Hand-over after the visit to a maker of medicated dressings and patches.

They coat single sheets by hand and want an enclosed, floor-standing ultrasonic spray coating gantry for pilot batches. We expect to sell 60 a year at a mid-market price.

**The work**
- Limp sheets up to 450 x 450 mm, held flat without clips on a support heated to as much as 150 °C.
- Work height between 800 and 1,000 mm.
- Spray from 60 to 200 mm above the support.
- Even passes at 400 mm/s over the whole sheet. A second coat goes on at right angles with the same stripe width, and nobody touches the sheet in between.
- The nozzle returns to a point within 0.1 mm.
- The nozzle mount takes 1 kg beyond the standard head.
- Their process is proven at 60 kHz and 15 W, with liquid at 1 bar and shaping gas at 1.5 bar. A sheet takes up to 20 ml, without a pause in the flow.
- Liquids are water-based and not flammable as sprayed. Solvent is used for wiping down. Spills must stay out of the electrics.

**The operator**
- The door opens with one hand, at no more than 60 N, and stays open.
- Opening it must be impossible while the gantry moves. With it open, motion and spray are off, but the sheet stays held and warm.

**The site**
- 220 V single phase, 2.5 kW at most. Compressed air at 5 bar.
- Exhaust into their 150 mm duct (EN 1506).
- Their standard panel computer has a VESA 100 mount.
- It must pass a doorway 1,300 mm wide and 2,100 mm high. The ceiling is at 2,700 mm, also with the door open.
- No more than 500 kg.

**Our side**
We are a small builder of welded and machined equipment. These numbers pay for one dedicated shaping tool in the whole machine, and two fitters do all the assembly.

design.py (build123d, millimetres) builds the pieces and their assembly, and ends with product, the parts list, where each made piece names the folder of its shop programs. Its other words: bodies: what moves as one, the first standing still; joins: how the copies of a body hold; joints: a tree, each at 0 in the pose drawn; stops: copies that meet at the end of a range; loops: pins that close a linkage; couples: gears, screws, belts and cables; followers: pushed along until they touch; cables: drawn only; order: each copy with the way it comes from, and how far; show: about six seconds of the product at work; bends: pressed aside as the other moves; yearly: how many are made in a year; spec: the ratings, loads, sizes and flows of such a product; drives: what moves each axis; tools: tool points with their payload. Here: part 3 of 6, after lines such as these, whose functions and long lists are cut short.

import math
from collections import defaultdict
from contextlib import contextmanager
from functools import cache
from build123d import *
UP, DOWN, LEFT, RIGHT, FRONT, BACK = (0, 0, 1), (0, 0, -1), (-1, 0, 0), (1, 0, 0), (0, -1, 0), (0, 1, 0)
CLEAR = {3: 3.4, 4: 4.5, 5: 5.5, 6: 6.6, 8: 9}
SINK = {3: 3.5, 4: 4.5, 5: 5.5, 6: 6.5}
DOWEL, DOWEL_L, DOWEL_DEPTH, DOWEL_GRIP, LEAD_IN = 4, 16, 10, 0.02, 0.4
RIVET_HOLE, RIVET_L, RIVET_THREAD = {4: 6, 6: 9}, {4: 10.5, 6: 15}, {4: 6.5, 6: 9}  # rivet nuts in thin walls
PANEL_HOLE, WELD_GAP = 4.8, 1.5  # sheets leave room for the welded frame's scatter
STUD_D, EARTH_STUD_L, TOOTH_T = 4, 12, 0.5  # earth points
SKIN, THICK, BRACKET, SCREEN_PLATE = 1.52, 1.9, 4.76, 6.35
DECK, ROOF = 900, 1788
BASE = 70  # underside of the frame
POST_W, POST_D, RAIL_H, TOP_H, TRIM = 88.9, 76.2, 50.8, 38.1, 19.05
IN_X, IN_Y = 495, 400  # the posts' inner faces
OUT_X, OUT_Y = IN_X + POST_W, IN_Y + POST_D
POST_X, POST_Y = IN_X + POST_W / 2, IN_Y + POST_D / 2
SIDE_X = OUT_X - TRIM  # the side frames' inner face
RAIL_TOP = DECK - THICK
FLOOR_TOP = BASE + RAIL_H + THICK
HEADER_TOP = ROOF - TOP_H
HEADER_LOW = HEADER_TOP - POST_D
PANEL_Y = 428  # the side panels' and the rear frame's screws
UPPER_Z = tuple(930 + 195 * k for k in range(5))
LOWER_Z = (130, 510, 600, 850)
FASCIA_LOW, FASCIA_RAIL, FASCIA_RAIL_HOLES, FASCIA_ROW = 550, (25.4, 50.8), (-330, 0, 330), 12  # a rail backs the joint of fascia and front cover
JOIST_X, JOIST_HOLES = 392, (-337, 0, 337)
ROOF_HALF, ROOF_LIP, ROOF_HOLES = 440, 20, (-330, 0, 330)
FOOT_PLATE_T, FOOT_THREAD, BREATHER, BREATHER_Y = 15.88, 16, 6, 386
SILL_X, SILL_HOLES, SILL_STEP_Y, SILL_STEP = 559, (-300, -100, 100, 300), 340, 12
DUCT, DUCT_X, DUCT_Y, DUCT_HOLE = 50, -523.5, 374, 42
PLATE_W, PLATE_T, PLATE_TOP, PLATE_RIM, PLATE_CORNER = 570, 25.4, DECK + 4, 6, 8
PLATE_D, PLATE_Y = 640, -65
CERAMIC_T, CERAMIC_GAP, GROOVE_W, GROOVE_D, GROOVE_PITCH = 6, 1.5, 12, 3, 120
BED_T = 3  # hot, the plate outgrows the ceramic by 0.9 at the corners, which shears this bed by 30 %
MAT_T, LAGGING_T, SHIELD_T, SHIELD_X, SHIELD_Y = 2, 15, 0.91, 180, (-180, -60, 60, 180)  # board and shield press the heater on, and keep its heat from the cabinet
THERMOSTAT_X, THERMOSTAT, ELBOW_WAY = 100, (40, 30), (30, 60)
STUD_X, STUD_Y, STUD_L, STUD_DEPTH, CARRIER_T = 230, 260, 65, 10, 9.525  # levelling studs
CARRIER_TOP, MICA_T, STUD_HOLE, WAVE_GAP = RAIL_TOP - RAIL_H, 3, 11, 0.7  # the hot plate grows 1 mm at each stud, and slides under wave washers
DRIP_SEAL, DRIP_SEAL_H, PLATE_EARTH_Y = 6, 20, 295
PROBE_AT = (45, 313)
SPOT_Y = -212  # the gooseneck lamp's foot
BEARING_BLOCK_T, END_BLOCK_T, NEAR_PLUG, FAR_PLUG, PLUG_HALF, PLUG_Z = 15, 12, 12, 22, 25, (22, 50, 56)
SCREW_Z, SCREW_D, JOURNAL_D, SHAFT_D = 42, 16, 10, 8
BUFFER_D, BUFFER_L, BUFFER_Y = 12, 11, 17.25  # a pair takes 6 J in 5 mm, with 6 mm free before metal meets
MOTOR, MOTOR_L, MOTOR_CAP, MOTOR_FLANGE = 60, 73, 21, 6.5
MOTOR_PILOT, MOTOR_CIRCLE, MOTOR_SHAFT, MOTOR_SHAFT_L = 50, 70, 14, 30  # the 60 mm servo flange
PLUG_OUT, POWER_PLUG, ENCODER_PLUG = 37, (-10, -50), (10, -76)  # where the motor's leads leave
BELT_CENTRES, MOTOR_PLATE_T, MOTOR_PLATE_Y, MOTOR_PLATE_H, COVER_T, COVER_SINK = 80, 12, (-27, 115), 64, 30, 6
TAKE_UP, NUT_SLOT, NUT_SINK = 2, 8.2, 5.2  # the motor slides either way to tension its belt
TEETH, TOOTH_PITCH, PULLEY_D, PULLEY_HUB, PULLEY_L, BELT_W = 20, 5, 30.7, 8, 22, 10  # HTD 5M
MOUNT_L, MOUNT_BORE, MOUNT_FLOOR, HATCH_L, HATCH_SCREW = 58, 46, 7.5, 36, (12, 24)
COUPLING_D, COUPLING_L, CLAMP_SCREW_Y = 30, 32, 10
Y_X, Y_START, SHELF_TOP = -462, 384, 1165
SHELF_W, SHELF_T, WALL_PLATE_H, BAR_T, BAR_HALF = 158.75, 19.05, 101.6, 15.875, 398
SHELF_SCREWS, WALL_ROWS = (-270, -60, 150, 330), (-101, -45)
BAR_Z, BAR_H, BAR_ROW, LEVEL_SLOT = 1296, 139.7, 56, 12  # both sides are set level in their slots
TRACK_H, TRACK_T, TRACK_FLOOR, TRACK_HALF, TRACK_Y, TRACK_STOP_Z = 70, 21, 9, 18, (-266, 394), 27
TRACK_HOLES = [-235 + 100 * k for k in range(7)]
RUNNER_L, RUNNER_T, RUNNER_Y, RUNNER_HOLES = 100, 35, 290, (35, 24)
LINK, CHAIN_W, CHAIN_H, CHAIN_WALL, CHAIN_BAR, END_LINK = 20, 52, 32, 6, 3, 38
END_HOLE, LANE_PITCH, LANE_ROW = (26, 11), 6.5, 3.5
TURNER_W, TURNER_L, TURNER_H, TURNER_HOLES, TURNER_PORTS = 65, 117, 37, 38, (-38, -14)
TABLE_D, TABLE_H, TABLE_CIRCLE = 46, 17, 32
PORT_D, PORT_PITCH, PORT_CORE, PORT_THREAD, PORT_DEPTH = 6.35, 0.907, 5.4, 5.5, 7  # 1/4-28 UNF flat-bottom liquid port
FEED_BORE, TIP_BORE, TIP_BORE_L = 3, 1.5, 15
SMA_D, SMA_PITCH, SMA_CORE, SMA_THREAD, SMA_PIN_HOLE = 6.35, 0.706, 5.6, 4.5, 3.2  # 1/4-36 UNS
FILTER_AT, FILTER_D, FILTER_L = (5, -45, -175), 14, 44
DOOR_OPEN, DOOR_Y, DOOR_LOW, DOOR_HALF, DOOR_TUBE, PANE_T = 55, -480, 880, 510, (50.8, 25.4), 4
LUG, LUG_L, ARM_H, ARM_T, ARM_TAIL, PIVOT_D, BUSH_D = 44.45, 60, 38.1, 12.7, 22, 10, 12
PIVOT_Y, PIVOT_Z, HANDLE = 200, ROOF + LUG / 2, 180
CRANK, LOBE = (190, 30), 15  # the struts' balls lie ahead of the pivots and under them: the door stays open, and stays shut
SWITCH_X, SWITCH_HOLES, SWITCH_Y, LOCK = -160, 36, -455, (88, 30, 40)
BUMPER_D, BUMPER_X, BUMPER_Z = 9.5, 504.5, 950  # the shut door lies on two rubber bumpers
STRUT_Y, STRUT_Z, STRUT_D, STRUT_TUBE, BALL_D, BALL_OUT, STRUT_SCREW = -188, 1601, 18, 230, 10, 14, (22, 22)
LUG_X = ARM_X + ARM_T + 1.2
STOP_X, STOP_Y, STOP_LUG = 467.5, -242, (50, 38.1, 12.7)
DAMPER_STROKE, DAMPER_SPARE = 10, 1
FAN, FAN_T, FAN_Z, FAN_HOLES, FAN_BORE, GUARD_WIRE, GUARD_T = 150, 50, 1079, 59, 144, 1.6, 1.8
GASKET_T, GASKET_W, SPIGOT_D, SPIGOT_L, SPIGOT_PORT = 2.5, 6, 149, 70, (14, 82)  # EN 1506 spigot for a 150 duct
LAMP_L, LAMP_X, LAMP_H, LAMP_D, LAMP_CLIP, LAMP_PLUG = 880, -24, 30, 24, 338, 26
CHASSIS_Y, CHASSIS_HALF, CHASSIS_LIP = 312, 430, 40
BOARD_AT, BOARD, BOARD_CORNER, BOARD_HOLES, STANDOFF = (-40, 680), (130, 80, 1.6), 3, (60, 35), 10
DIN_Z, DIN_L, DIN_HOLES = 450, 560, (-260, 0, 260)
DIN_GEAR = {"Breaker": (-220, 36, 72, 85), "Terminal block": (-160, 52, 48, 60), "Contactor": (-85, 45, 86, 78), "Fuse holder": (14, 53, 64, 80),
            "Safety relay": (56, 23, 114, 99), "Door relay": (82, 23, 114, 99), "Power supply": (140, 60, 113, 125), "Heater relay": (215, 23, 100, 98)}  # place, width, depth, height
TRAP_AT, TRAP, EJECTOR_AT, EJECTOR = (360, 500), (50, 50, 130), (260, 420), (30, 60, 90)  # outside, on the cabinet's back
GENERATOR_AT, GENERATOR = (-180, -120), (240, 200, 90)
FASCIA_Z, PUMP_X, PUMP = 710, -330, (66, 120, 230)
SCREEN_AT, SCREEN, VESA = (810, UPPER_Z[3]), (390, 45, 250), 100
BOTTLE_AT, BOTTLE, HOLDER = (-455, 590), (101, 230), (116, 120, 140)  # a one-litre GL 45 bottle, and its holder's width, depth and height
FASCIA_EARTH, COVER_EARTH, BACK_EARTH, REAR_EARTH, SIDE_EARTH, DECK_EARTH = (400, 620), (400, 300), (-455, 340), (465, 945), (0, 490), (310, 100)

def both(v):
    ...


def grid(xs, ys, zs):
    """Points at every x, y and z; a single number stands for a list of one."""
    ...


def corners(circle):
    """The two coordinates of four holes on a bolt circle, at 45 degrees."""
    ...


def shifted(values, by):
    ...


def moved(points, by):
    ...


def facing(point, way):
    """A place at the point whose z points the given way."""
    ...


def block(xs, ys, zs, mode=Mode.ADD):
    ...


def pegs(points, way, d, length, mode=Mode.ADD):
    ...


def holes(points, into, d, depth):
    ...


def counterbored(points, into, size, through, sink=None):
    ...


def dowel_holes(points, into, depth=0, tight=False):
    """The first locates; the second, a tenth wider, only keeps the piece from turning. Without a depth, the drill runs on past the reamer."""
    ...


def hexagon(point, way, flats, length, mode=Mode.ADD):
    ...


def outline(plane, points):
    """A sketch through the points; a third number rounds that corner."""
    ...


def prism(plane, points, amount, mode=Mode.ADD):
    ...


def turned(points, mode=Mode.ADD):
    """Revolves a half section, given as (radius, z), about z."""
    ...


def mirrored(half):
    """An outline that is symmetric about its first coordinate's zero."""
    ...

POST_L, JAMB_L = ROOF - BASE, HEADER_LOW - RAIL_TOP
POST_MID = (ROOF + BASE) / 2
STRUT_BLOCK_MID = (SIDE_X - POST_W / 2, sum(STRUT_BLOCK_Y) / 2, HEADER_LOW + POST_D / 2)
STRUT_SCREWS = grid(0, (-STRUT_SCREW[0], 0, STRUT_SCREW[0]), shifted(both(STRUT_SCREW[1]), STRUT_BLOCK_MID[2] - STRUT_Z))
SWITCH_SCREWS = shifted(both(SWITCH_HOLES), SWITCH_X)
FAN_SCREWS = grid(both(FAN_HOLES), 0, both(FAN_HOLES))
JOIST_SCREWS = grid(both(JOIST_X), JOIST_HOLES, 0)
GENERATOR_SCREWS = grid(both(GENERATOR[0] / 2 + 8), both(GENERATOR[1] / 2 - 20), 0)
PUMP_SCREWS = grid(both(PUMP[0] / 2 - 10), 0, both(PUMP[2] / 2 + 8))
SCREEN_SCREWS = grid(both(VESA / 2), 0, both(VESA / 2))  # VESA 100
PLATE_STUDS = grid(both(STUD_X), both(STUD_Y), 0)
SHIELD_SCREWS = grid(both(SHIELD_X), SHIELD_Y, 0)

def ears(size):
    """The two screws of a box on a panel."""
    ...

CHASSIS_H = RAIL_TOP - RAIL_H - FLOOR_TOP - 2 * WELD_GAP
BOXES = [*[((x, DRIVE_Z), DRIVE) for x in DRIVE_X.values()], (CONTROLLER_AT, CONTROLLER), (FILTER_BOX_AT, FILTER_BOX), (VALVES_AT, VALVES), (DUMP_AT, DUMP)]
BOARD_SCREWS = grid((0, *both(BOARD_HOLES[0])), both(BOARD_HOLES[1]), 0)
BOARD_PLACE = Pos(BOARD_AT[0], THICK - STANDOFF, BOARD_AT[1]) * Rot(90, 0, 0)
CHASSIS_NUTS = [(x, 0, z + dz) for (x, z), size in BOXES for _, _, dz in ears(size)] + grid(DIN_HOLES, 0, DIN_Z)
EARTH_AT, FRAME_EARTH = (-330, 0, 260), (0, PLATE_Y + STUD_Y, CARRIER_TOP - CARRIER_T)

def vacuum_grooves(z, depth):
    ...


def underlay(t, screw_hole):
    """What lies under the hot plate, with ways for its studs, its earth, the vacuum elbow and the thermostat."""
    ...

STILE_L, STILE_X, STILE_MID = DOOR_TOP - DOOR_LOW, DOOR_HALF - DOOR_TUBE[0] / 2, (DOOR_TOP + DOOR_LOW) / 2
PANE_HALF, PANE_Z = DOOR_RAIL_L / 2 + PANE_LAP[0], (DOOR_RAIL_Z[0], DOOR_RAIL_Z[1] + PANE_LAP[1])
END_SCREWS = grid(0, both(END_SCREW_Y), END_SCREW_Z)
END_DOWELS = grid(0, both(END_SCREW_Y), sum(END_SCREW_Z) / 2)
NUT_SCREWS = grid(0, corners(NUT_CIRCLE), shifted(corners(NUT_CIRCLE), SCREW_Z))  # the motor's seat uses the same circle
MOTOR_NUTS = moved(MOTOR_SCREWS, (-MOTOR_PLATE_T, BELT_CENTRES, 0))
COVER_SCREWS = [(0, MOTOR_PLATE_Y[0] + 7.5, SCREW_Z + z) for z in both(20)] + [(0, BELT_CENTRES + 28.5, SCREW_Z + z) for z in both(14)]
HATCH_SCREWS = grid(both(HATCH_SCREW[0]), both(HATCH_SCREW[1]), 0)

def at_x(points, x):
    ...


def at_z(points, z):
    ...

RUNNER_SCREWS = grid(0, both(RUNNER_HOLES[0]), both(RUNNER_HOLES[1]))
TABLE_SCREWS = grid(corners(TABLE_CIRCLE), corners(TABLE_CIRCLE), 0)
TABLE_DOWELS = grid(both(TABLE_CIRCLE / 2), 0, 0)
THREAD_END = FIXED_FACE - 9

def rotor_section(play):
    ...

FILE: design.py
@cache
def make_motor_encoder():
    with BuildPart() as cap:  # the encoder's cover, with both plugs
        half, notch = MOTOR / 2, MOTOR / 2 - 10.5
        with BuildSketch(Plane.XY.offset(-MOTOR_L)):
            Rectangle(MOTOR, MOTOR)
            with GridLocations(2 * (notch + 10), 2 * (notch + 10), 2, 2):
                RectangleRounded(20, 20, 5, mode=Mode.SUBTRACT)
        extrude(amount=4 - MOTOR_CAP)
        turned([(0, -MOTOR_L), (half - 1, -MOTOR_L), (half - 1, 2 - MOTOR_L - MOTOR_CAP), (half - 3, -MOTOR_L - MOTOR_CAP), (0, -MOTOR_L - MOTOR_CAP)])
        for y, z in (POWER_PLUG, ENCODER_PLUG):
            block((half, PLUG_OUT + 5), shifted(both(7), y), (z, -MOTOR_L - 15))
    return cap.part


@cache
def make_motor_rotor():
    with BuildPart() as rotor:
        turned(rotor_section(0))
        block((MOTOR_SHAFT / 2 - 0.5, MOTOR_SHAFT), both(MOTOR_SHAFT), (8, MOTOR_SHAFT_L), Mode.SUBTRACT)
    return rotor.part


@cache
def make_pulley(bore, flanged):
    with BuildPart() as pulley:
        r = PULLEY_D / 2
        turned([(bore / 2, 0), (12.5, 0), (12.5, PULLEY_HUB), (r, PULLEY_HUB), (r, PULLEY_L), (bore / 2, PULLEY_L)])
        with BuildSketch(Plane.XY.offset(PULLEY_HUB)):
            with PolarLocations(r - 0.6, TEETH):
                Circle(1.55)
        extrude(amount=PULLEY_L - PULLEY_HUB, mode=Mode.SUBTRACT)
        for z in (PULLEY_HUB, PULLEY_L - 1) * flanged:
            turned([(bore / 2, z), (r + 2.6, z), (r + 2.6, z + 1), (bore / 2, z + 1)])
        holes([(0, 0, PULLEY_HUB / 2)], RIGHT, 4, 13)
    return pulley.part


@cache
def make_belt():
    with BuildPart() as belt:  # its teeth are left off
        with BuildSketch():
            SlotCenterToCenter(BELT_CENTRES, PULLEY_D + 3.4, rotation=90)
            SlotCenterToCenter(BELT_CENTRES, PULLEY_D + 0.04, rotation=90, mode=Mode.SUBTRACT)
        extrude(amount=BELT_W)
    return belt.part


@cache
def make_coupling():
    with BuildPart() as coupling:
        r, step = COUPLING_D / 2, 14
        turned([(SHAFT_D / 2, 0), (r, 0), (r, 12), (r - 2, 12), (r - 2, COUPLING_L - 12), (r, COUPLING_L - 12), (r, COUPLING_L), (MOTOR_SHAFT / 2, COUPLING_L), (MOTOR_SHAFT / 2, step), (SHAFT_D / 2, step)])
        for z in (0, COUPLING_L - 10):
            block(both(0.5), (0, r), (z, z + 10), Mode.SUBTRACT)
            holes([(5, CLAMP_SCREW_Y, z + 5)], RIGHT, 6, 10)
            holes([(0, CLAMP_SCREW_Y, z + 5)], RIGHT, CLEAR[3], 10)
            holes([(0, CLAMP_SCREW_Y, z + 5)], LEFT, 3, r)
    return coupling.part


def track_section(play):
    """The channel of the right-hand guide, with its two raceways."""
    half = TRACK_HALF - play
    upper = [(-TRACK_FLOOR - 20 * play, half), (-12.5 - play, half), (-15, half + 2.5), (-17.5 + play, half), (-TRACK_T - 1, half)]
    return upper + [(x, -z) for x, z in reversed(upper)]


@cache
def make_side_guide():
    with BuildPart() as guide:
        length = TRACK_Y[1] - TRACK_Y[0]
        prism(Plane.XZ.offset(-TRACK_Y[1]), [(0, -TRACK_H / 2), (0, TRACK_H / 2), (-TRACK_T, TRACK_H / 2, 1.5), (-TRACK_T, -TRACK_H / 2, 1.5)], length)
        prism(Plane.XZ.offset(-TRACK_Y[1]), track_section(0), length, Mode.SUBTRACT)
        counterbored(grid(-TRACK_FLOOR, TRACK_HOLES, 0), RIGHT, 5, TRACK_FLOOR, 5)
        holes(grid(-TRACK_T / 2, TRACK_Y[0], both(TRACK_STOP_Z)), BACK, 4, 10)
    return guide.part


@cache
def make_side_block():
    with BuildPart() as runner:
        prism(Plane.XZ.offset(-RUNNER_L / 2), track_section(0.05), RUNNER_L)
        block((-RUNNER_T, -TRACK_T - 1), both(RUNNER_L / 2), both(TRACK_H / 2 - 1))
        holes(at_x(RUNNER_SCREWS, -RUNNER_T), RIGHT, 5, 12)
    return runner.part


def link_hinge(x, eye):
    """One end of a link: outer cheeks with eyes, or inner cheeks with pins."""
    wide, cheek = CHAIN_W / 2, CHAIN_WALL / 2
    for side in both(1):
        out = (0, side, 0)
        if eye:
            holes([(x, side * (wide - CHAIN_WALL), 0)], out, 16.6, cheek + 0.1)
            pegs([(x, side * (wide - cheek + 0.1), 0)], out, 16, cheek - 0.1)
            holes([(x, side * (wide - cheek), 0)], out, 5.2, cheek)
        else:
            holes([(x, side * (wide - cheek - 0.1), 0)], out, 16.6, cheek + 0.1)
            pegs([(x, side * (wide - CHAIN_WALL), 0)], out, 16, cheek - 0.1)
            pegs([(x, side * (wide - CHAIN_WALL), 0)], out, 5, CHAIN_WALL - 0.8)


@cache
def make_chain_link():
    with BuildPart() as link:  # from its eyes at x = 0 to its pins; it bends toward +z
        half = CHAIN_H / 2
        prism(Plane.XZ.offset(-CHAIN_W / 2), [(0.7, -half), (LINK - 0.7, -half), (LINK - 0.2, 0), (LINK - 4.6, half), (4.6, half), (0.2, 0)], CHAIN_W)
        block((0, LINK), both(CHAIN_W / 2 - CHAIN_WALL), both(half - CHAIN_BAR), Mode.SUBTRACT)
        link_hinge(0, True)
        link_hinge(LINK, False)
    return link.part


@cache
def make_chain_end(moving):
    with BuildPart() as end:  # the moving end has eyes, and its floor on the inside of the bend
        half, way = CHAIN_H / 2, 1 if moving else -1
        prism(Plane.XZ.offset(-CHAIN_W / 2), [(way * x, z) for x, z in ((0.2, 0), (12, -half), (END_LINK, -half), (END_LINK, half), (12, half))], CHAIN_W)
        block((0, way * END_LINK), both(CHAIN_W / 2 - CHAIN_WALL), (-way * half, way * (half - CHAIN_BAR)), Mode.SUBTRACT)
        link_hinge(0, moving)
        holes(grid(way * END_HOLE[0], both(END_HOLE[1]), way * half), (0, 0, -way), CLEAR[4], CHAIN_BAR)
    return end.part


def table_section(play):
    return [(0, -TABLE_H), (TABLE_D / 2, -TABLE_H), (TABLE_D / 2, -1), (12 + play, -1), (12 + play, 8 - play), (16 + play, 8 - play), (16 + play, 20 + play), (0, 20 + play)]


@cache
def make_rotary_actuator():
    with BuildPart() as body:  # it hangs table down
        half, end = TURNER_W / 2, TURNER_L / 2
        prism(Plane.XZ.offset(-end), mirrored([(half, 0), (half, TURNER_H - 2), (half - 2, TURNER_H)]), TURNER_L)
        for side in both(1):
            block((side * half, side * (half - 2.5)), both(end), (13, 17), Mode.SUBTRACT)  # switch grooves
            cover = grid(both(24), side * end, TURNER_H - 5.5) + grid(both(10.5), side * end, 5)
            holes(cover, (0, -side, 0), 8.5, 2)
            pegs(moved(cover, (0, -2 * side, 0)), (0, side, 0), 7, 1.6)
            holes(moved(cover, (0, -0.4 * side, 0)), (0, -side, 0), 3, 1.4)
        turned(table_section(0.04), Mode.SUBTRACT)
        holes(grid(0, both(TURNER_HOLES), 0), UP, 6, 12)
        holes(grid(half, TURNER_PORTS, TURNER_H - 10), LEFT, 5, 6)
    return body.part


@cache
def make_rotary_table():
    with BuildPart() as table:
        turned(table_section(0))
        holes(at_z(TABLE_SCREWS, -TABLE_H), UP, 5, 11)
        dowel_holes(at_z(TABLE_DOWELS, -TABLE_H), UP)
    return table.part


ELBOW_OUT, THROTTLE_OUT, ELBOW_L = 15, 7, 18


@cache
def make_elbow(out):
    with BuildPart() as elbow:  # M5 to a 4 mm tube, which leaves along x
        pegs([(0, 0, 0)], DOWN, 5, 5)
        hexagon((0, 0, 0), UP, 9, out / 3)
        pegs([(0, 0, 0)], UP, 8, out + 4)
        pegs([(0, 0, out)], RIGHT, 7.6, 8)
        pegs([(7, 0, out)], RIGHT, 10, ELBOW_L - 7)
        holes([(0, 0, -5)], UP, 2.5, out + 6)
        holes([(0, 0, out)], RIGHT, 2.4, ELBOW_L)
        holes([(ELBOW_L, 0, out)], LEFT, 4, 8)
    return elbow.part


@cache
def make_gas_filter():
    with BuildPart() as cartridge:  # it hangs in its two tubes
        turned([(2, 0), (FILTER_D / 2, 0, 1.5), (FILTER_D / 2, FILTER_L, 1.5), (2, FILTER_L)])
    return cartridge.part


TUBE_NUT_L, SMA_L, SMA_PIN, SMA_EARTH = 32, 20, 7, 1.1


@cache
def make_tube_nut():
    with BuildPart() as nut:  # with its ferrule; its head stands behind the SMA plug
        nose, head = PORT_DEPTH - PORT_THREAD + 0.5, TUBE_NUT_L - 10
        turned([(TIP_BORE / 2, 0), (2.5, 0), (2.5, nose), (PORT_D / 2, nose), (PORT_D / 2, head), (4, head), (4, TUBE_NUT_L), (1.5, TUBE_NUT_L), (1.5, nose), (TIP_BORE / 2, nose)])
    return nut.part


@cache
def make_sma_socket():
    with BuildPart() as socket:  # with the lead's plug on it
        turned([(0, -SMA_PIN), (0.6, -SMA_PIN), (0.6, -SMA_THREAD), (SMA_D / 2, -SMA_THREAD), (SMA_D / 2, 13), (2.6, 13), (2.6, SMA_L), (0, SMA_L)])
        pegs([(0, -SMA_EARTH, -SMA_THREAD)], DOWN, 0.6, SMA_PIN - SMA_THREAD)  # its earth tail
        for z, high in ((0, 2), (5, 7)):
            with BuildSketch(Plane.XY.offset(z)):
                RegularPolygon(3.95, 6, major_radius=False, rotation=30)
            extrude(amount=high)
    return socket.part


def ceramic_slab(t):
    with BuildSketch() as slab:
        RectangleRounded(PLATE_W - 2 * (PLATE_RIM + CERAMIC_GAP), PLATE_D - 2 * (PLATE_RIM + CERAMIC_GAP), PLATE_CORNER)
    extrude(slab.sketch, amount=-t)


@cache
def make_ceramic_top():
    with BuildPart() as top:
        ceramic_slab(CERAMIC_T)
    return top.part


@cache
def make_ceramic_bed():
    with BuildPart() as bed:
        ceramic_slab(BED_T)
        vacuum_grooves(0, BED_T)
    return bed.part


@cache
def make_insulating_board():
    with BuildPart() as board:
        underlay(LAGGING_T, 8)
    return board.part


@cache
def make_drip_seal():
    with BuildPart() as seal:  # round the hot plate; the deck's edge squeezes it by a third
        with BuildSketch():
            RectangleRounded(PLATE_W + 2 * DRIP_SEAL, PLATE_D + 2 * DRIP_SEAL, 3 + DRIP_SEAL)
            RectangleRounded(PLATE_W, PLATE_D, 3, mode=Mode.SUBTRACT)
        extrude(amount=-DRIP_SEAL_H)
    return seal.part


@cache
def make_heater_mat():
    with BuildPart() as mat:
        block(both(PLATE_W / 2 - 20), both(STUD_Y - 20), (-MAT_T, 0))
        holes([(0, 0, 0)], DOWN, ELBOW_WAY[0], MAT_T)
        holes(SHIELD_SCREWS, DOWN, 12, MAT_T)
        block(shifted(both(THERMOSTAT[0] / 2), THERMOSTAT_X), both(THERMOSTAT[1] / 2), (-10, -MAT_T))  # thermostat, thermal fuse and thermocouple
    return mat.part


@cache
def make_probe_socket():
    with BuildPart() as socket:
        block(both(9.5), both(6), (0, 36))
        block((0, 4), (-6, -4), (6, 30), Mode.SUBTRACT)
        pegs([(0, 0, 0)], DOWN, 8, 10)
    return socket.part


@cache
def make_fan():
    with BuildPart() as frame:  # along z, from the panel
        with BuildSketch():
            RectangleRounded(FAN, FAN, 14)
            Circle(FAN_BORE / 2, mode=Mode.SUBTRACT)
        extrude(amount=FAN_T)
        with BuildSketch():
            Circle(26)
            for turn in (30, 120):
                Rectangle(FAN_BORE + 2, 5, rotation=turn)
        extrude(amount=5)
        turned([(0, 5), (20, 5), (20, 14), (23, 14), (23, 36), (0, 36)])
        holes([(x, z, 0) for x, _, z in FAN_SCREWS], UP, CLEAR[4], FAN_T)
    return frame.part


@cache
def make_fan_impeller():
    with BuildPart() as impeller:
        turned([(20.1, 8), (28, 8), (28, FAN_T - 5, 5), (0, FAN_T - 5), (0, 36.1), (23.1, 36.1), (23.1, 13.9), (20.1, 13.9)])
        with BuildPart(mode=Mode.PRIVATE) as blade:
            with BuildSketch(Plane((0, 0, 25), x_dir=RIGHT, z_dir=(0, -0.5, math.sqrt(0.75)))):
                Polygon((25, -9), (62, -30), (70, 0), (62, 30), (25, 9), align=None)
            extrude(amount=1, both=True)
        with PolarLocations(0, 5):
            add(blade.part)
    return impeller.part


@cache
def make_fan_guard():
    with BuildPart() as guard:
        r, reach = GUARD_WIRE / 2, FAN_HOLES * math.sqrt(2)
        with Locations((0, 0, 2.6 * r)):
            for k in range(8):
                Torus(11 + 8.4 * k, r)
        with BuildSketch():
            for turn in (45, 135):
                SlotCenterToCenter(2 * reach, CLEAR[4] + 2 * GUARD_WIRE, rotation=turn)
            for turn in (45, 135):
                SlotCenterToCenter(2 * reach, CLEAR[4], rotation=turn, mode=Mode.SUBTRACT)
            Circle(6)
        extrude(amount=GUARD_T)
    return guard.part


@cache
def make_duct_flange():
    with BuildPart() as flange:
        (z, out), inside = SPIGOT_PORT, SPIGOT_D / 2 - 3
        with BuildSketch():
            RectangleRounded(FAN + 10, FAN + 10, 10)
        extrude(amount=1)
        pegs([(0, 0, 0)], UP, SPIGOT_D, SPIGOT_L)
        pegs([(0, inside, z)], BACK, 18, out - inside)  # for the airflow switch
        pegs([(-inside, 0, z)], LEFT, 8, out + 10 - inside)  # for the ejector's exhaust
        holes([(0, 0, 1)], UP, SPIGOT_D - 2, SPIGOT_L)
        holes([(0, 0, 0)], UP, FAN_BORE, 1)
        holes([(0, 0, z)], BACK, 12, out)
        holes([(0, 0, z)], LEFT, 6, out + 10)
        holes([(x, z, 0) for x, _, z in FAN_SCREWS], UP, CLEAR[4], 1)
    return flange.part


@cache
def make_duct_gasket():
    with BuildPart() as gasket:  # round the outer guard; the flange squeezes it to the guard's thickness
        with BuildSketch():
            RectangleRounded(FAN + 10, FAN + 10, 10)
            RectangleRounded(FAN + 10 - 2 * GASKET_W, FAN + 10 - 2 * GASKET_W, 10 - GASKET_W, mode=Mode.SUBTRACT)
        extrude(amount=GASKET_T)
    return gasket.part


@cache
def make_airflow_switch():
    with BuildPart() as switch:  # its probe stands in the duct
        turned([(0, -35), (3.5, -35), (3.5, -8), (6, -8), (6, 0), (7.5, 0), (7.5, 40), (0, 40)])
        hexagon((0, 0, 0), UP, 17, 6)
    return switch.part


LAMP_BACK = 4  # room for the clips' screws


@cache
def make_tube_lamp():
    with BuildPart() as lamp:
        front, half = -LAMP_BACK - LAMP_D, LAMP_H / 2
        prism(Plane.YZ.offset(-LAMP_L / 2), [(-LAMP_BACK, -half), (-LAMP_BACK, half), (front, half, 6), (front, -half, 11)], LAMP_L)
        for side in both(1):  # its plugs
            pegs([(side * LAMP_L / 2, -LAMP_BACK - LAMP_D / 2, 5)], (side, 0, 0), 12, LAMP_PLUG - 8)
            pegs([(side * LAMP_L / 2, -LAMP_BACK - LAMP_D / 2, 5)], (side, 0, 0), 8, LAMP_PLUG)
        with BuildLine(Plane.XZ.offset(LAMP_BACK + LAMP_D / 2)) as link:  # the spare link lead is tucked back
            FilletPolyline([(LAMP_L / 2 + x, z) for x, z in ((LAMP_PLUG - 1, 5), (56, 5), (30, -23), (10, -8), (-1, -8))], radius=9)
        with BuildSketch(Plane(link.line @ 0, z_dir=RIGHT)):
            Circle(1.5)
        sweep(path=link.line)
    return lamp.part


@cache
def make_lamp_clip():
    with BuildPart() as clip:
        half = LAMP_H / 2
        block(both(7), (-LAMP_BACK - 14, 0), both(half + 0.8))
        block(both(7), (-LAMP_BACK - 14, -0.8), both(half), Mode.SUBTRACT)
        holes([(0, 0, 0)], FRONT, CLEAR[4], 0.8)
    return clip.part


NECK = [(0, 24), (0, 45), (-7, 68), (-24, 84), (-52, 95), (-100, 106), (-130, 115), (-142, 128), (-131, 140), (-106, 144), (-66, 141)]
SPOT_TILT, SPOT_STUD = 12, 62


@cache
def make_spot_lamp():
    with BuildPart() as lamp:  # on its gooseneck, with a hollow stud for the lead
        aim = Vector(math.cos(math.radians(SPOT_TILT)), 0, -math.sin(math.radians(SPOT_TILT)))
        with BuildLine() as neck:
            Spline(*[(x, 0, z) for x, z in NECK], tangents=(UP, aim))
        with BuildSketch(Plane.XY.offset(NECK[0][1])):
            Circle(3.6)
        sweep(path=neck.line)
        turned([(0, -SPOT_STUD), (4, -SPOT_STUD), (4, 0), (17, 0), (17, 14, 3), (6, 20), (5.5, 42), (0, 42)])
        head = Plane(Vector(NECK[-1][0], 0, NECK[-1][1]) - aim * 2, x_dir=BACK, z_dir=aim)
        fins = [point for r, z in ((11, 4), (14, 8), (16, 12)) for point in ((r, z), (r, z + 2), (r - 2, z + 2), (r - 2, z + 4))]
        rings = [point for z in (38, 42, 46) for point in ((17.5, z), (16.7, z), (16.7, z + 1.5), (17.5, z + 1.5))]
        half = [(0, 0), (6, 0), *fins, (17.5, 16), *rings, (17.5, 58), (14, 58), (14, 55), (0, 55)]
        revolve(outline(Plane(head.origin, x_dir=BACK, z_dir=Vector(BACK).cross(aim)), half), Axis(head.origin, aim))
        pegs([head.origin + aim * 28], aim.cross(Vector(BACK)), 7, 22)  # its switch
        holes([(0, 0, -SPOT_STUD)], UP, 4.5, SPOT_STUD + 8)
    return lamp.part

DUCT_LOW = DECK + SILL_STEP
DUCT_H = SHELF_TOP - SHELF_T - DUCT_LOW - 1


@cache
def make_wiring_duct():
    with BuildPart() as duct:
        block(both(DUCT / 2), (-DUCT, 0), (0, DUCT_H))
        block(both(DUCT / 2 - 1.5), (1.5 - DUCT, -1.5), (0, DUCT_H), Mode.SUBTRACT)
        with BuildSketch(Plane.YZ):
            with Locations((-DUCT / 2, DUCT_H / 2)), GridLocations(0, 15, 1, 15):
                Rectangle(DUCT - 18, 6)
        extrude(amount=DUCT, both=True, mode=Mode.SUBTRACT)
    return duct.part


DOOR_PLACE = Pos(0, PIVOT_Y, PIVOT_Z) * Rot(-DOOR_OPEN, 0, 0) * Pos(0, -PIVOT_Y, -PIVOT_Z)
STRUT_FOOT = Vector(0, STRUT_Y, STRUT_Z)
STRUT_SHUT = Vector(0, PIVOT_Y - CRANK[0], PIVOT_Z - CRANK[1])
STRUT_HEAD = (DOOR_PLACE * Pos(STRUT_SHUT)).position
STRUT_L = (STRUT_HEAD - STRUT_FOOT).length
STRUT_STROKE = STRUT_L - (STRUT_SHUT - STRUT_FOOT).length
PISTON_TOP = STRUT_TUBE - 6


def ball_socket(z):
    """Opens toward +x."""
    with Locations((0, 0, z)):
        Sphere(BALL_D / 2 + 3)
        Sphere(BALL_D / 2 + 0.05, rotation=(0, 90, 0), mode=Mode.SUBTRACT)
    holes([(0, 0, z)], RIGHT, 7.5, BALL_D)


@cache
def make_strut_tube():
    with BuildPart() as tube:
        r = STRUT_D / 2
        turned([(0, 6), (4, 6), (4, 20), (r, 20, 2), (r, STRUT_TUBE, 2), (4.05, STRUT_TUBE), (4.05, PISTON_TOP), (7, PISTON_TOP), (7, PISTON_TOP - 10 - STRUT_STROKE), (0, PISTON_TOP - 10 - STRUT_STROKE)])
        ball_socket(0)
    return tube.part


@cache
def make_strut_rod():
    with BuildPart() as rod:
        turned([(0, PISTON_TOP - 8), (6.95, PISTON_TOP - 8), (6.95, PISTON_TOP), (4, PISTON_TOP), (4, STRUT_L - 6), (0, STRUT_L - 6)])
        ball_socket(STRUT_L)
    return rod.part


@cache
def make_ball_stud():
    with BuildPart() as stud:
        pegs([(0, 0, 0)], DOWN, 8, 9)
        hexagon((0, 0, 0), UP, 13, 4)
        pegs([(0, 0, 0)], UP, 6, BALL_OUT - 2)
        with Locations((0, 0, BALL_OUT)):
            Sphere(BALL_D / 2)
    return stud.part


STOP_TIP = PIVOT_Z - ARM_H / 2 - HEADER_TOP + DAMPER_STROKE - DAMPER_SPARE  # the arm pushes it in by all but a millimetre of its stroke
DAMPER_TOP = STOP_TIP - DAMPER_STROKE - 8


@cache
def make_door_damper():
    with BuildPart() as damper:
        floor = DAMPER_TOP - 9 - DAMPER_STROKE
        turned([(0, -80), (4, -80), (4, -72), (6, -72), (6, DAMPER_TOP), (2.05, DAMPER_TOP), (2.05, DAMPER_TOP - 4), (4, DAMPER_TOP - 4), (4, floor - 1), (0, floor - 1)])
        hexagon((0, 0, -80), DOWN, 10, 10)
    return damper.part


@cache
def make_damper_rod():
    with BuildPart() as rod:
        turned([(0, DAMPER_TOP - 9), (3.95, DAMPER_TOP - 9), (3.95, DAMPER_TOP - 4), (2, DAMPER_TOP - 4), (2, STOP_TIP - 8), (5, STOP_TIP - 8), (5, STOP_TIP), (0, STOP_TIP)])
    return rod.part


@cache
def make_door_bumper():
    with BuildPart() as bumper:
        turned([(0, 0), (BUMPER_D / 2, 0), (4, OUT_Y + DOOR_Y), (0, OUT_Y + DOOR_Y)])
    return bumper.part


SHOULDER_L = 16


@cache
def make_shoulder_screw():
    with BuildPart() as screw:
        turned([(0, -13), (4, -13), (4, 0), (PIVOT_D / 2 - 0.03, 0), (PIVOT_D / 2 - 0.03, SHOULDER_L), (8, SHOULDER_L), (8, SHOULDER_L + 7), (0, SHOULDER_L + 7)])
        hexagon((0, 0, SHOULDER_L + 7), DOWN, 5, 4, Mode.SUBTRACT)
    return screw.part


@cache
def make_pivot_bush():
    with BuildPart() as bush:
        turned([(PIVOT_D / 2, -12), (BUSH_D / 2 + 0.02, -12), (BUSH_D / 2 + 0.02, 0), (9, 0), (9, 1), (PIVOT_D / 2, 1)])
    return bush.part


@cache
def make_door_glass():
    with BuildPart() as glass:
        prism(Plane.XZ, mirrored([(PANE_HALF, z - STILE_MID, 8) for z in PANE_Z]), PANE_T)
    return glass.part


@cache
def make_door_handle():
    with BuildPart() as handle:
        out, inner = HANDLE / 2 + 9, HANDLE / 2 - 9
        prism(Plane.XY.offset(-9), mirrored([(inner, -34, 8), (inner, 0), (out, 0), (out, -48, 16)]), 18)
        holes(grid(both(HANDLE / 2), 0, 0), FRONT, 6, 16)
    return handle.part


@cache
def make_door_switch():
    with BuildPart() as switch:  # its bolt comes out of its right end, into the actuator's eye
        w, depth, h = LOCK
        block(both(w / 2), both(depth / 2), (0, h))
        holes(grid(both(SWITCH_HOLES), 0, 3), UP, 8.5, h)
        holes(grid(both(SWITCH_HOLES), 0, 0), UP, CLEAR[4], 3)
    return switch.part


@cache
def make_door_magnet():
    with BuildPart() as actuator:  # it passes beside the switch, and doesn't strike it
        w, reach = LOCK[0], SWITCH_Y - DOOR_Y
        block((-w / 2, w / 2 + 9), both(8), (0, 3))
        block((w / 2 + 3, w / 2 + 9), both(8), (0, reach + 9))
        holes([(w / 2, 0, reach)], RIGHT, 11, 9)
        holes(grid(both(SWITCH_HOLES), 0, 0), UP, CLEAR[4], 3)
    return actuator.part


EAR_T = 2


@cache
def make_wall_box(size, plugs=0):
    """A case that stands on a panel by two ears, with sockets down its front."""
    with BuildPart() as case:
        w, depth, h = size
        block(both(w / 2), (-depth, 0), both(h / 2))
        block(both(12), (-EAR_T, 0), both(h / 2 + 14))
        holes(ears(size), FRONT, CLEAR[4], EAR_T)
        for k in range(plugs):
            block(both(w / 2 - 8), (-depth - 6, -depth), shifted(both(h / plugs / 2 - 5), h * ((k + 0.5) / plugs - 0.5)))
    return case.part


@cache
def make_liquid_trap():
    with BuildPart() as trap:  # a filter head with a bowl that unscrews
        w, depth, h = TRAP
        block(both(w / 2), (-depth, 0), (h / 2 - 35, h / 2))
        pegs([(0, -depth / 2, h / 2 - 35)], DOWN, w - 8, h - 35)
        block(both(12), (-EAR_T, 0), both(h / 2 + 14))
        holes(ears(TRAP), FRONT, CLEAR[4], EAR_T)
    return trap.part


DIN_W, DIN_T = 35, 7.5  # EN 60715 top-hat rail


@cache
def make_din_rail():
    with BuildPart() as rail:
        half = DIN_W / 2
        side = [(0, 13.5), (1 - DIN_T, 13.5), (1 - DIN_T, half), (-DIN_T, half), (-DIN_T, 12.5), (-1, 12.5)]
        prism(Plane.YZ.offset(-DIN_L / 2), side + [(y, -z) for y, z in reversed(side)], DIN_L)
        holes(grid(DIN_HOLES, 0, 0), FRONT, CLEAR[4], 1)
    return rail.part


@cache
def make_din_gear(name):
    with BuildPart() as case:
        _, w, depth, h = DIN_GEAR[name]
        side = [(-DIN_T, DIN_W / 2), (1 - DIN_T, DIN_W / 2), (1 - DIN_T, DIN_W / 2 - 0.6), (-3, DIN_W / 2), (-3, h / 2), (-0.7 * depth, h / 2), (-0.7 * depth, 22), (-depth, 22)]
        prism(Plane.YZ.offset(-w / 2), side + [(y, -z) for y, z in reversed(side)], w)
    return case.part


@cache
def make_generator():
    with BuildPart() as case:
        w, depth, h = GENERATOR
        block(both(w / 2), both(depth / 2), (0, h))
        block(both(w / 2 + 16), both(depth / 2), (0, EAR_T))
        block((-90, 0), (-depth / 2, 2 - depth / 2), (30, 70), Mode.SUBTRACT)
        holes(GENERATOR_SCREWS, UP, CLEAR[4], EAR_T)
    return case.part


@cache
def make_syringe_pump():
    with BuildPart() as pump:  # its valve and its 25 ml syringe stand out through the fascia
        w, depth, h = PUMP
        block(both(w / 2), (0, depth), both(h / 2))
        block(both(w / 2), (0, 4), both(h / 2 + 15))
        block(both(20), (-36, 0), (h / 2 - 50, h / 2 - 12))
        block(both(14), (-34, 0), (12 - h / 2, 28 - h / 2))
        pegs([(0, -20, h / 2 - 50)], DOWN, 27, 100)
        pegs([(0, -20, 28 - h / 2)], UP, 8, 60)
        holes(PUMP_SCREWS, BACK, 4, 4)
    return pump.part


PANEL_GEAR = {"Regulator": (40, 60, 34, 30), "Start button": (30, 45, 29, 12), "Reset button": (30, 45, 29, 12), "Stop button": (34, 50, 40, 34), "Isolator": (46, 62, 48, 30)}


@cache
def make_panel_body(name):
    with BuildPart() as body:  # behind the panel, with the threaded neck that passes it
        w, depth = PANEL_GEAR[name][:2]
        block(both(w / 2), both(w / 2), (-depth, 0))
        pegs([(0, 0, 0)], UP, 22, 9)
    return body.part


@cache
def make_panel_head(name):
    with BuildPart() as head:  # screws on the neck from the front
        d, high = PANEL_GEAR[name][2:]
        turned([(11, 0), (14.5, 0), (14.5, high - 3 if d < 30 else 12), (d / 2, high - 2 if d < 30 else 16), (d / 2, high - 1.5), (d / 2 - 3, high), (0, high), (0, 9), (11, 9)])
    return head.part


@cache
def make_gland(d):
    with BuildPart() as gland:
        neck, dome, high = {12: (12, 16.7, 22), 16: (15.2, 21.2, 25)}[d]
        turned([(0, -8), (d / 2, -8), (d / 2, 0), (neck / 2, 0), (neck / 2, 5.5), (dome / 2, 5.5), (dome / 2, high - 5), (neck / 2, high), (0, high)])
        hexagon((0, 0, 0), UP, d + 3, 3.5)
        holes([(0, 0, -8)], UP, d - 5, high + 8)
    return gland.part


@cache
def make_bottle():
    with BuildPart() as bottle:  # with its cap, which has a port for the tube
        r, h, wall = BOTTLE[0] / 2, BOTTLE[1], 3
        turned([(0, 0), (r, 0, 8), (r, h - 80, 30), (22, h - 35), (22, h - 25), (27, h - 25), (27, h, 2), (2, h), (2, h - wall), (15, h - wall), (15, h - 35), (r - wall, h - 81, 27), (r - wall, wall, 5), (0, wall)])
    return bottle.part


@cache
def make_touch_screen():
    with BuildPart() as screen:
        w, depth, h = SCREEN
        prism(Plane.XZ, mirrored([(w / 2, -h / 2, 10), (w / 2, h / 2, 10)]), depth)
        block(both(w / 2 - 22), (-depth, 1 - depth), both(h / 2 - 26), Mode.SUBTRACT)
        holes(SCREEN_SCREWS, FRONT, 4, 8)
    return screen.part


@cache
def make_standoff():
    with BuildPart() as standoff:
        turned([(1.5, 0), (2.1, 0), (2.1, STANDOFF), (1.5, STANDOFF)])
    return standoff.part


# ---------------------------------------------------------------- How it goes together

PLACES, BODIES = defaultdict(list), defaultdict(list)
ORDER, JOINS, JOINTS, STOPS, LOOPS, COUPLES, FOLLOWERS, BENDS, DRIVES = ([] for _ in range(9))
BENCHES = [ORDER]
HERE, HALF_TURN, THREAD_LOCK = Location(), Rot(0, 0, 180), " with thread lock"


def spot(place):
    return place if isinstance(place, Location) else Pos(*place)


def laid(origin, x, z):
    return Plane(origin, x_dir=x, z_dir=z).location


def against(way):
    return tuple(-v for v in way)


class Site:
    """A place on one body, in whose coordinates pieces are put. Where it moves or shakes, its screws get thread lock."""

    def __init__(self, body, place=HERE, shakes=False):
        self.body, self.place, self.shakes = body, spot(place), shakes or body != "frame"

    def at(self, place=HERE, body=None):
        return Site(body or self.body, self.place * spot(place), self.shakes)

    def point(self, p=(0, 0, 0)):
        return [round(v, 4) for v in (self.place * Pos(*p)).position]

    def way(self, v):
        return [round(v, 6) for v in (self.place * Pos(*v)).position - self.place.position]

    def set(self, name, places=HERE):
        """Places copies of a piece, and gives their names."""
        copies = []
        for place in places if isinstance(places, list) else [places]:
            PLACES[name].append(self.place * spot(place))
            copies.append(f"{name}-{len(PLACES[name])}")
        BODIES[self.body] += copies
        return copies

    def step(self, copies, way=None, travel=0):
        """The next step of the order: the copies come from that way, or along a list of moves."""
        how = {"path": [self.way(move) for move in way]} if isinstance(way, list) else {"from": self.way(way), "travel": travel} if way else {}
        BENCHES[-1].append({"put": copies, **how})

    def put(self, name, places=HERE, way=None, travel=0, **joined):
        """Places copies as the next step, joined to others as the keywords say; gives the first one's name."""
        copies = self.set(name, places)
        self.step(copies, way, travel)
        JOINS.extend([copy, other, how] for copy in copies for how, others in joined.items() for other in others)
        return copies[0]

    def screws(self, kind, d, length, points, way, lift=0, via=()):
        """Screws whose heads face that way, and bear so far above the points; via: further moves, out of the frame."""
        out = length + 5 + max(0, -lift)
        name = f"{kind} screw M{d}x{length}" + THREAD_LOCK * self.shakes
        self.put(name, [facing(Vector(p) + Vector(way) * lift, way) for p in points], [Vector(way) * out, *via] if via else way, out)

    def caps(self, d, length, points, way, sink=None, via=()):
        """Cap screws in counterbores."""
        self.screws("Cap", d, length, points, way, -(SINK[d] if sink is None else sink), via)

    def buttons(self, points, way, lift=0, d=4, length=8, via=()):
        self.screws("Button", d, length, points, way, lift, via)

    def rivet_nuts(self, host, points, way, d=4, via=()):
        """Set flush with the points, each in the nearest copy of the host."""
        nuts, out = self.set(f"Rivet nut M{d}", [facing(p, way) for p in points]), RIVET_L[d] + 5
        self.step(nuts, [Vector(way) * out, *via] if via else way, out)
        for nut, point in zip(nuts, points):
            far = [math.dist(place.position, self.point(point)) for place in PLACES[host]]
            JOINS.append([nut, f"{host}-{far.index(min(far)) + 1}", "crimp"])  # pulled until it bulges behind the wall

    def bolts(self, points, way, t):
        """Through sheets, with lock nuts; the points lie on the face that looks that way."""
        self.buttons(points, way, length=12)
        self.put("Lock nut M4", [facing(Vector(p) - Vector(way) * t, against(way)) for p in points], against(way), 15)

    def earth_stud(self, host, point, way, t):
        """Pressed in from the sheet's far face; the lead's lug lies on a bare pad, under a toothed washer and a nut."""
        point, out = Vector(point), Vector(way)
        self.put("Earth stud", facing(point - out * t, way), against(way), EARTH_STUD_L + 3, press=[host])
        self.put("Toothed washer", facing(point, way), way, EARTH_STUD_L + 3)
        self.put("Nut M4", facing(point + out * TOOTH_T, way), way, EARTH_STUD_L + 3)

    def earth_screw(self, point, way, via=()):
        self.put("Toothed washer", facing(point, way), [Vector(way) * 10, *via] if via else way, 10)
        self.buttons([point], way, TOOTH_T, via=via)

    def dowels(self, host, points, way):
        """Pressed in by half their length."""
        self.put("Dowel", [facing(Vector(p) - Vector(way) * DOWEL_L / 2, way) for p in points], way, DOWEL_L, press=[host])

    @contextmanager
    def bench(self, name, way=None, travel=0):
        """What is built aside, and then comes in as one."""
        BENCHES.append([])
        yield
        steps = BENCHES.pop()
        BENCHES[-1].append({"group": name, "steps": steps})
        self.step([f"@{name}"], way, travel)

    def joint(self, name, kind, moves, at, axis, **more):
        JOINTS.append({"name": name, "type": kind, "on": self.body, "moves": moves, "at": self.point(at), "axis": self.way(axis), **more})


frame = Site("frame")
SIDES = {-1: "Left", 1: "Right"}
OUT_FRONT, OUT_TOP = (0, -1000, 0), (0, 0, 1000)


def turn(turned_round):
    return HALF_TURN if turned_round else HERE


def weld_side_frame(s):
    """One side of the frame; gives its posts by their side in y."""
    out, inward, trim_x = (s, 0, 0), (-s, 0, 0), s * (OUT_X - TRIM / 2)
    rear = frame.put("Post", (s * POST_X, POST_Y, POST_MID))
    base = frame.put("Base side rail", (s * POST_X, 0, BASE + RAIL_H / 2), FRONT, 50, weld=[rear])
    deck = frame.put("Deck side rail", Pos(s * POST_X, 0, RAIL_TOP - RAIL_H / 2) * turn(s > 0), FRONT, 50, weld=[rear])
    top = frame.put("Top side rail", (s * (OUT_X - POST_D / 2), 0, ROOF - TOP_H / 2), FRONT, 50, weld=[rear])
    front = frame.put("Post", Pos(s * POST_X, -POST_Y, POST_MID) * HALF_TURN, FRONT, 50, weld=[base, deck, top])
    posts = {-1: front, 1: rear}
    header = frame.put("Header", (trim_x, 0, HEADER_LOW + POST_D / 2), out, 50, weld=[rear, front, top])
    jambs = [frame.put("Jamb", (trim_x, y * (IN_Y - TRIM / 2), RAIL_TOP + JAMB_L / 2), out, 50, weld=[posts[y], deck, header]) for y in posts]
    frame.put("Kerb", (trim_x, 0, RAIL_TOP + TRIM / 2), out, 50, weld=[deck, *jambs])
    frame.put("Bearer", grid(trim_x, 0, shifted(WALL_ROWS, SHELF_TOP) if s < 0 else shifted(both(BAR_ROW), BAR_Z)), out, 50, weld=jambs)
    x, y, z = STRUT_BLOCK_MID
    strut_block = frame.put("Strut block", Pos(s * x, y, z) * Rot(0, 90 + s * 90, 0), inward, 100, weld=[header, top])
    frame.put("Stop lug", Pos(s * STOP_X, STOP_Y, HEADER_TOP) * turn(s < 0), inward, 60, weld=[strut_block])
    frame.put("Hinge lug", Pos(s * LUG_X, PIVOT_Y, PIVOT_Z) * turn(s < 0), UP, 50, weld=[top])
    for y in posts:
        frame.put("Foot plate", (s * POST_X, y * POST_Y, BASE), DOWN, 20, weld=[posts[y]])
        frame.put("Foot plate", (s * POST_X, y * POST_Y, ROOF + FOOT_PLATE_T), UP, 20, weld=[posts[y]])
    return posts


def weld_frame():
    with frame.bench("Left side frame"):
        left = weld_side_frame(-1)
    levels = {"Base cross rail": BASE + RAIL_H / 2, "Deck cross rail": RAIL_TOP - RAIL_H / 2, "Top cross rail": ROOF - TOP_H / 2}
    rails = {(name, y): frame.put(name, Pos(0, y * POST_Y, z) * turn(y < 0), RIGHT, 50, weld=[left[y]]) for name, z in levels.items() for y in left}
    rails["Fascia rail", -1] = frame.put("Fascia rail", (0, FASCIA_RAIL[0] / 2 - OUT_Y, FASCIA_LOW), RIGHT, 50, weld=[left[-1]])
    with frame.bench("Right side frame", RIGHT, 150):
        right = weld_side_frame(1)
    JOINS.extend([rail, right[y], "weld"] for (_, y), rail in rails.items())
    for name in ("Base cross rail", "Deck cross rail"):
        joists = [frame.put("Joist", (x, 0, levels[name]), UP, 70, weld=[rails[name, y] for y in left]) for x in both(JOIST_X)]
    frame.put("Plate carrier", grid(0, shifted(both(STUD_Y), PLATE_Y), CARRIER_TOP - CARRIER_T / 2), DOWN, 40, weld=joists)
    for s, posts in ((-1, left), (1, right)):
        for y, post in posts.items():
            corner = frame.at((s * POST_X, y * POST_Y, 0))
            with corner.bench(f"Foot under {post}", DOWN, 50):
                corner.put("Levelling foot")
                corner.put("Thin nut M16", (0, 0, BASE - FOOT_PLATE_T - 8), UP, 60)
            corner.put("Lifting eye", (0, 0, ROOF + FOOT_PLATE_T), UP, 35)
    return {-1: left, 1: right}, {y: rails["Deck cross rail", y] for y in left}


def set_rivet_nuts():
    """In the coated frame, for all that is screwed to it."""
    for s in SIDES:
        out, inward = (s, 0, 0), (-s, 0, 0)
        frame.rivet_nuts("Post", grid(s * OUT_X, both(PANEL_Y), LOWER_Z + UPPER_Z), out)
        frame.rivet_nuts("Post", grid(s * IN_X, PANEL_Y, UPPER_Z), inward, via=[(0, 100, 0)])
        frame.rivet_nuts("Deck side rail", grid(s * SILL_X, SILL_HOLES, RAIL_TOP), UP, via=[(0, 0, 20), (s * 100, 0, 0)])
        frame.rivet_nuts("Strut block", moved(STRUT_SCREWS, (s * (SIDE_X - POST_W), STRUT_Y, STRUT_Z)), inward, 6, [(-s * 50, 0, 0), OUT_TOP])
    frame.rivet_nuts("Post", grid(both(POST_X), OUT_Y, LOWER_Z + UPPER_Z), BACK)
    frame.rivet_nuts("Post", grid(both(POST_X), -OUT_Y, LOWER_Z) + grid(POST_X, -OUT_Y, UPPER_Z[2:]), FRONT)
    frame.rivet_nuts("Joist", at_z(JOIST_SCREWS, FLOOR_TOP - THICK) + at_z(JOIST_SCREWS, RAIL_TOP), UP, via=[OUT_FRONT])
    frame.rivet_nuts("Joist", grid(both(JOIST_X), JOIST_HOLES[-1], CARRIER_TOP), DOWN, via=[(0, 200, 0)])
    frame.rivet_nuts("Deck cross rail", grid(SWITCH_SCREWS, SWITCH_Y, RAIL_TOP), UP, via=[OUT_FRONT])
    frame.rivet_nuts("Top cross rail", grid(ROOF_HOLES, both(POST_Y), ROOF), UP)
    frame.rivet_nuts("Top cross rail", grid(both(LAMP_CLIP), IN_Y, ROOF - TOP_H / 2), FRONT, via=[OUT_TOP])
    frame.rivet_nuts("Fascia rail", grid(FASCIA_RAIL_HOLES, -OUT_Y, shifted(both(FASCIA_ROW), FASCIA_LOW)), FRONT)
    frame.earth_screw(FRAME_EARTH, DOWN, [(0, 0, -50), OUT_FRONT])


def fit_cabinet():
    floor = frame.at((0, 0, FLOOR_TOP))
    floor.put("Floor pan", HERE, FRONT, 2 * OUT_Y + 20)
    floor.buttons([p for p in JOIST_SCREWS if p[1] < CHASSIS_Y], UP, length=12)
    generator = floor.at((*GENERATOR_AT, 0))
    generator.rivet_nuts("Floor pan", GENERATOR_SCREWS, UP, via=[OUT_FRONT])
    chassis = frame.at((0, CHASSIS_Y, 0))
    with chassis.bench("Switchgear", BACK, 350):
        plate = chassis.put("Mounting plate", (0, 0, FLOOR_TOP))
        chassis.rivet_nuts("Mounting plate", CHASSIS_NUTS, FRONT)
        board = chassis.at(BOARD_PLACE)
        board.put("Standoff", at_z(BOARD_SCREWS, -STANDOFF), DOWN, 15, press=[plate])
        board.put("Interface board", HERE, UP, 30)
        board.buttons(BOARD_SCREWS, UP, BOARD[2], d=3)
        for name, ((x, z), size) in zip(["Servo drive"] * 3 + ["Motion controller", "Mains filter", "Valve manifold", "Dump valve"], BOXES):
            chassis.put(name, (x, 0, z), FRONT, 30)
            chassis.buttons(moved(ears(size), (x, 0, z)), FRONT, EAR_T, length=12)
        rail = chassis.put("DIN rail", (0, 0, DIN_Z), FRONT, 30)
        chassis.buttons(grid(DIN_HOLES, 0, DIN_Z), FRONT, 1, length=12)
        for name, (x, w, _, _) in DIN_GEAR.items():
            chassis.put(name, grid([x, x + w + 2] if name == "Contactor" else x, 0, DIN_Z), FRONT, 30, snap=[rail])
        chassis.earth_stud(plate, EARTH_AT, FRONT, THICK)
    floor.buttons([p for p in JOIST_SCREWS if p[1] > CHASSIS_Y], UP, THICK, length=12)
    for k in range(2):
        floor.put("Packing washer", grid(both(JOIST_X), JOIST_HOLES[-1], CHASSIS_H + k * WELD_GAP), BACK, 160)
    floor.buttons(grid(both(JOIST_X), JOIST_HOLES[-1], CHASSIS_H), DOWN, THICK, length=16)
    generator.put("Ultrasonic generator", HERE, UP, 40)
    generator.buttons(GENERATOR_SCREWS, UP, EAR_T, length=12)


def fit_deck():
    top = frame.at((0, 0, DECK))
    with top.bench("Earthed deck", [(0, 0, 15), (0, -2 * OUT_Y - 20, 0)]):
        deck = top.put("Deck")
        top.earth_stud(deck, (*DECK_EARTH, -THICK), DOWN, THICK)
    top.buttons(JOIST_SCREWS, UP, length=12)
    for s in SIDES:
        sill = frame.at(Pos(s * POST_X, 0, RAIL_TOP) * turn(s > 0))
        sheet = sill.put("Sill", HERE, [(0, 0, 20), (200, 0, 0), OUT_FRONT])
        sill.put("Duct bush" if s < 0 else "Blanking plug", (POST_X + DUCT_X, DUCT_Y, SILL_STEP + THICK), [(0, 0, 75), (200, 0, 0), OUT_FRONT], snap=[sheet])
        sill.buttons(grid(POST_X - SILL_X, SILL_HOLES, THICK), UP, length=12, via=[(200, 0, 0), OUT_TOP])
    top.put("Probe socket", (*PROBE_AT, 0), UP, 20)
    top.put("Thin nut M8x1", facing((*PROBE_AT, -THICK), DOWN), [(0, 0, -15), (0, -100, 0), OUT_TOP])
    table = frame.at((0, PLATE_Y, PLATE_TOP))
    with table.bench("Hot plate", UP, 100):
        plate = table.put("Substrate plate")
        bed = table.put("Ceramic bed", (0, 0, -CERAMIC_T), UP, 20, glue=[plate])
        table.put("Ceramic top", HERE, UP, 20, glue=[bed])
        table.put("Heater mat", (0, 0, -PLATE_T), DOWN, 20, glue=[plate])
        table.put("Drip seal", (0, 0, DECK - PLATE_TOP), DOWN, 30, glue=[plate])
        table.put("Vacuum elbow", laid((0, 0, -PLATE_T), BACK, DOWN), DOWN, 20)
        table.earth_screw((0, PLATE_EARTH_Y, -PLATE_T), DOWN)
        shield = -PLATE_T - MAT_T - LAGGING_T
        table.put("Insulating board", (0, 0, -PLATE_T - MAT_T), DOWN, 30)
        table.put("Heat shield", (0, 0, shield), DOWN, 20)
        table.buttons(at_z(SHIELD_SCREWS, shield), DOWN, SHIELD_T, length=25)
        table.put("Levelling stud", at_z(PLATE_STUDS, STUD_DEPTH - 1 - PLATE_T), DOWN, 20)
        table.put("Nut M8", at_z(PLATE_STUDS, CARRIER_TOP + MICA_T - PLATE_TOP), DOWN, 40)
        table.put("Insulating washer", at_z(PLATE_STUDS, CARRIER_TOP - PLATE_TOP), DOWN, 40)
    under = CARRIER_TOP - CARRIER_T - MICA_T - PLATE_TOP
    table.put("Insulating washer", at_z(PLATE_STUDS, under), DOWN, 25)
    table.put("Wave washer", [facing(p, DOWN) for p in at_z(PLATE_STUDS, under)], DOWN, 25)
    table.put("Lock nut M8", [facing(p, DOWN) for p in at_z(PLATE_STUDS, under - WAVE_GAP)], DOWN, 25)
    top.put("Bezel", (0, PLATE_Y, 0), UP, 20, glue=[deck])
    top.put("Spot lamp", (-JOIST_X, SPOT_Y, 0), [(0, 0, 70), (200, 0, 0), OUT_FRONT])
    frame.put("Nut M8", facing((-JOIST_X, SPOT_Y, CARRIER_TOP), DOWN), [(0, 0, -30), OUT_FRONT])
    top.put("Door switch", (SWITCH_X, SWITCH_Y, 0), UP, 20)
    top.buttons(grid(SWITCH_SCREWS, SWITCH_Y, 3), UP, length=16, via=[(0, 0, LOCK[2])])
    return deck


def fit_buffers(site, x, way):
    site.put("Buffer", [facing(p, way) for p in grid(x, both(BUFFER_Y), SCREW_Z)], way, 10)


def fit_end(site, name, t, plug):
    with site.bench(f"{name} {len(PLACES[name]) + 1}", LEFT, 90):
        site.dowels(site.put(name), END_DOWELS, RIGHT)
        fit_buffers(site, plug, RIGHT)
    site.caps(5, 20 if t == BEARING_BLOCK_T else 16, at_x(END_SCREWS, -t), LEFT, via=[OUT_TOP])


def fit_bearing(site, shaft, name, place, way, travel):
    rings = shaft.set(f"{name} inner ring", place) + site.set(f"{name} outer ring", place)
    site.step(rings, way, travel)
    return rings


def fit_motor(site, rotor, name, place, flat, screw_length):
    """The motor's shaft lies along z of the place; gives its case and its rotor."""
    case = site.at(place)
    parts = case.set(name) + case.set(f"{name} encoder") + rotor.set(f"{name} rotor", place * Rot(0, 0, flat))
    case.step(parts, DOWN, MOTOR_SHAFT_L + 10)
    case.caps(5, screw_length, grid(corners(MOTOR_CIRCLE), corners(MOTOR_CIRCLE), -MOTOR_FLANGE), DOWN, 0)
    return parts[0], parts[2]


def fit_pulley(site, name, across, bore):
    hub = site.at(laid((-BEARING_BLOCK_T - MOTOR_PLATE_T - 1, across, SCREW_Z), UP, LEFT))
    pulley, length = hub.put(name, HERE, UP, 30), 12 - bore // 2
    hub.screws("Set", 4, length, [(bore / 2 - 0.5, 0, PULLEY_HUB / 2)], RIGHT, length)
    return pulley


MOTOR_PLACE = {"X": laid((-BEARING_BLOCK_T, BELT_CENTRES, SCREW_Z), DOWN, LEFT), "Y": laid((-BEARING_BLOCK_T, BELT_CENTRES, SCREW_Z), BACK, LEFT),
               "Z": laid((-BEARING_BLOCK_T - MOUNT_L, 0, SCREW_Z), BACK, RIGHT)}


def fit_belt_drive(site, shaft, axis):
    end, rotor = site.at((-BEARING_BLOCK_T, 0, 0)), site.at(body=f"{axis} rotor")
    end.put("Motor plate", HERE, LEFT, 45)
    end.caps(4, 16, at_x(NUT_SCREWS, -MOTOR_PLATE_T), LEFT)
    end.put("Nut M5", [laid(p, BACK, LEFT) for p in at_x(MOTOR_NUTS, NUT_SINK - MOTOR_PLATE_T)], LEFT, 15)
    motor = fit_motor(site, rotor, "Servo motor", MOTOR_PLACE[axis], 180 if axis == "X" else -90, 18)
    pulleys = [fit_pulley(rotor, "Motor pulley", BELT_CENTRES, MOTOR_SHAFT), fit_pulley(shaft, "Screw pulley", 0, SHAFT_D)]
    belt = end.set("Belt", laid((-MOTOR_PLATE_T - PULLEY_HUB - 3, BELT_CENTRES / 2, SCREW_Z), UP, LEFT))
    BENCHES[-1].append({"put": belt, "in_place": "wound"})  # hooked on the motor's pulley, slid on to the screw's, which has no flanges, and then tensioned
    end.put("Belt cover", (-MOTOR_PLATE_T, 0, 0), LEFT, 35)
    end.caps(3, 30, at_x(COVER_SCREWS, -MOTOR_PLATE_T - COVER_T), LEFT, COVER_SINK)
    site.joint(f"{axis} rotor", "hinge", rotor.body, (-BEARING_BLOCK_T, BELT_CENTRES, SCREW_Z), RIGHT)
    COUPLES.append({"follows": f"{axis} rotor", "drive": f"{axis} screw", "between": pulleys, "belt": belt[0]})
    return motor


def fit_direct_drive(site, shaft, screw):
    end = site.at((-BEARING_BLOCK_T, 0, 0))
    end.put("Motor mount", HERE, LEFT, 40)
    end.caps(4, 16, at_x(NUT_SCREWS, -MOUNT_FLOOR), LEFT, 0)
    hub = shaft.at(laid((THREAD_END - 1, 0, SCREW_Z), UP, LEFT))
    coupling = hub.put("Coupling", HERE, UP, 60, clamp=[screw])
    motor = fit_motor(site, shaft, "Brake motor", MOTOR_PLACE["Z"], 0, 16)
    JOINS.append([coupling, motor[1], "clamp"])
    hub.screws("Cap", 3, 12, grid(5, CLAMP_SCREW_Y, (5, COUPLING_L - 5)), RIGHT, via=[(40, 0, 0)])
    hatch = end.at((-MOUNT_L / 2, 0, SCREW_Z + MOTOR / 2))
    hatch.put("Coupling hatch", HERE, UP, 10)
    hatch.buttons(HATCH_SCREWS, UP, SKIN, d=3)
    return motor
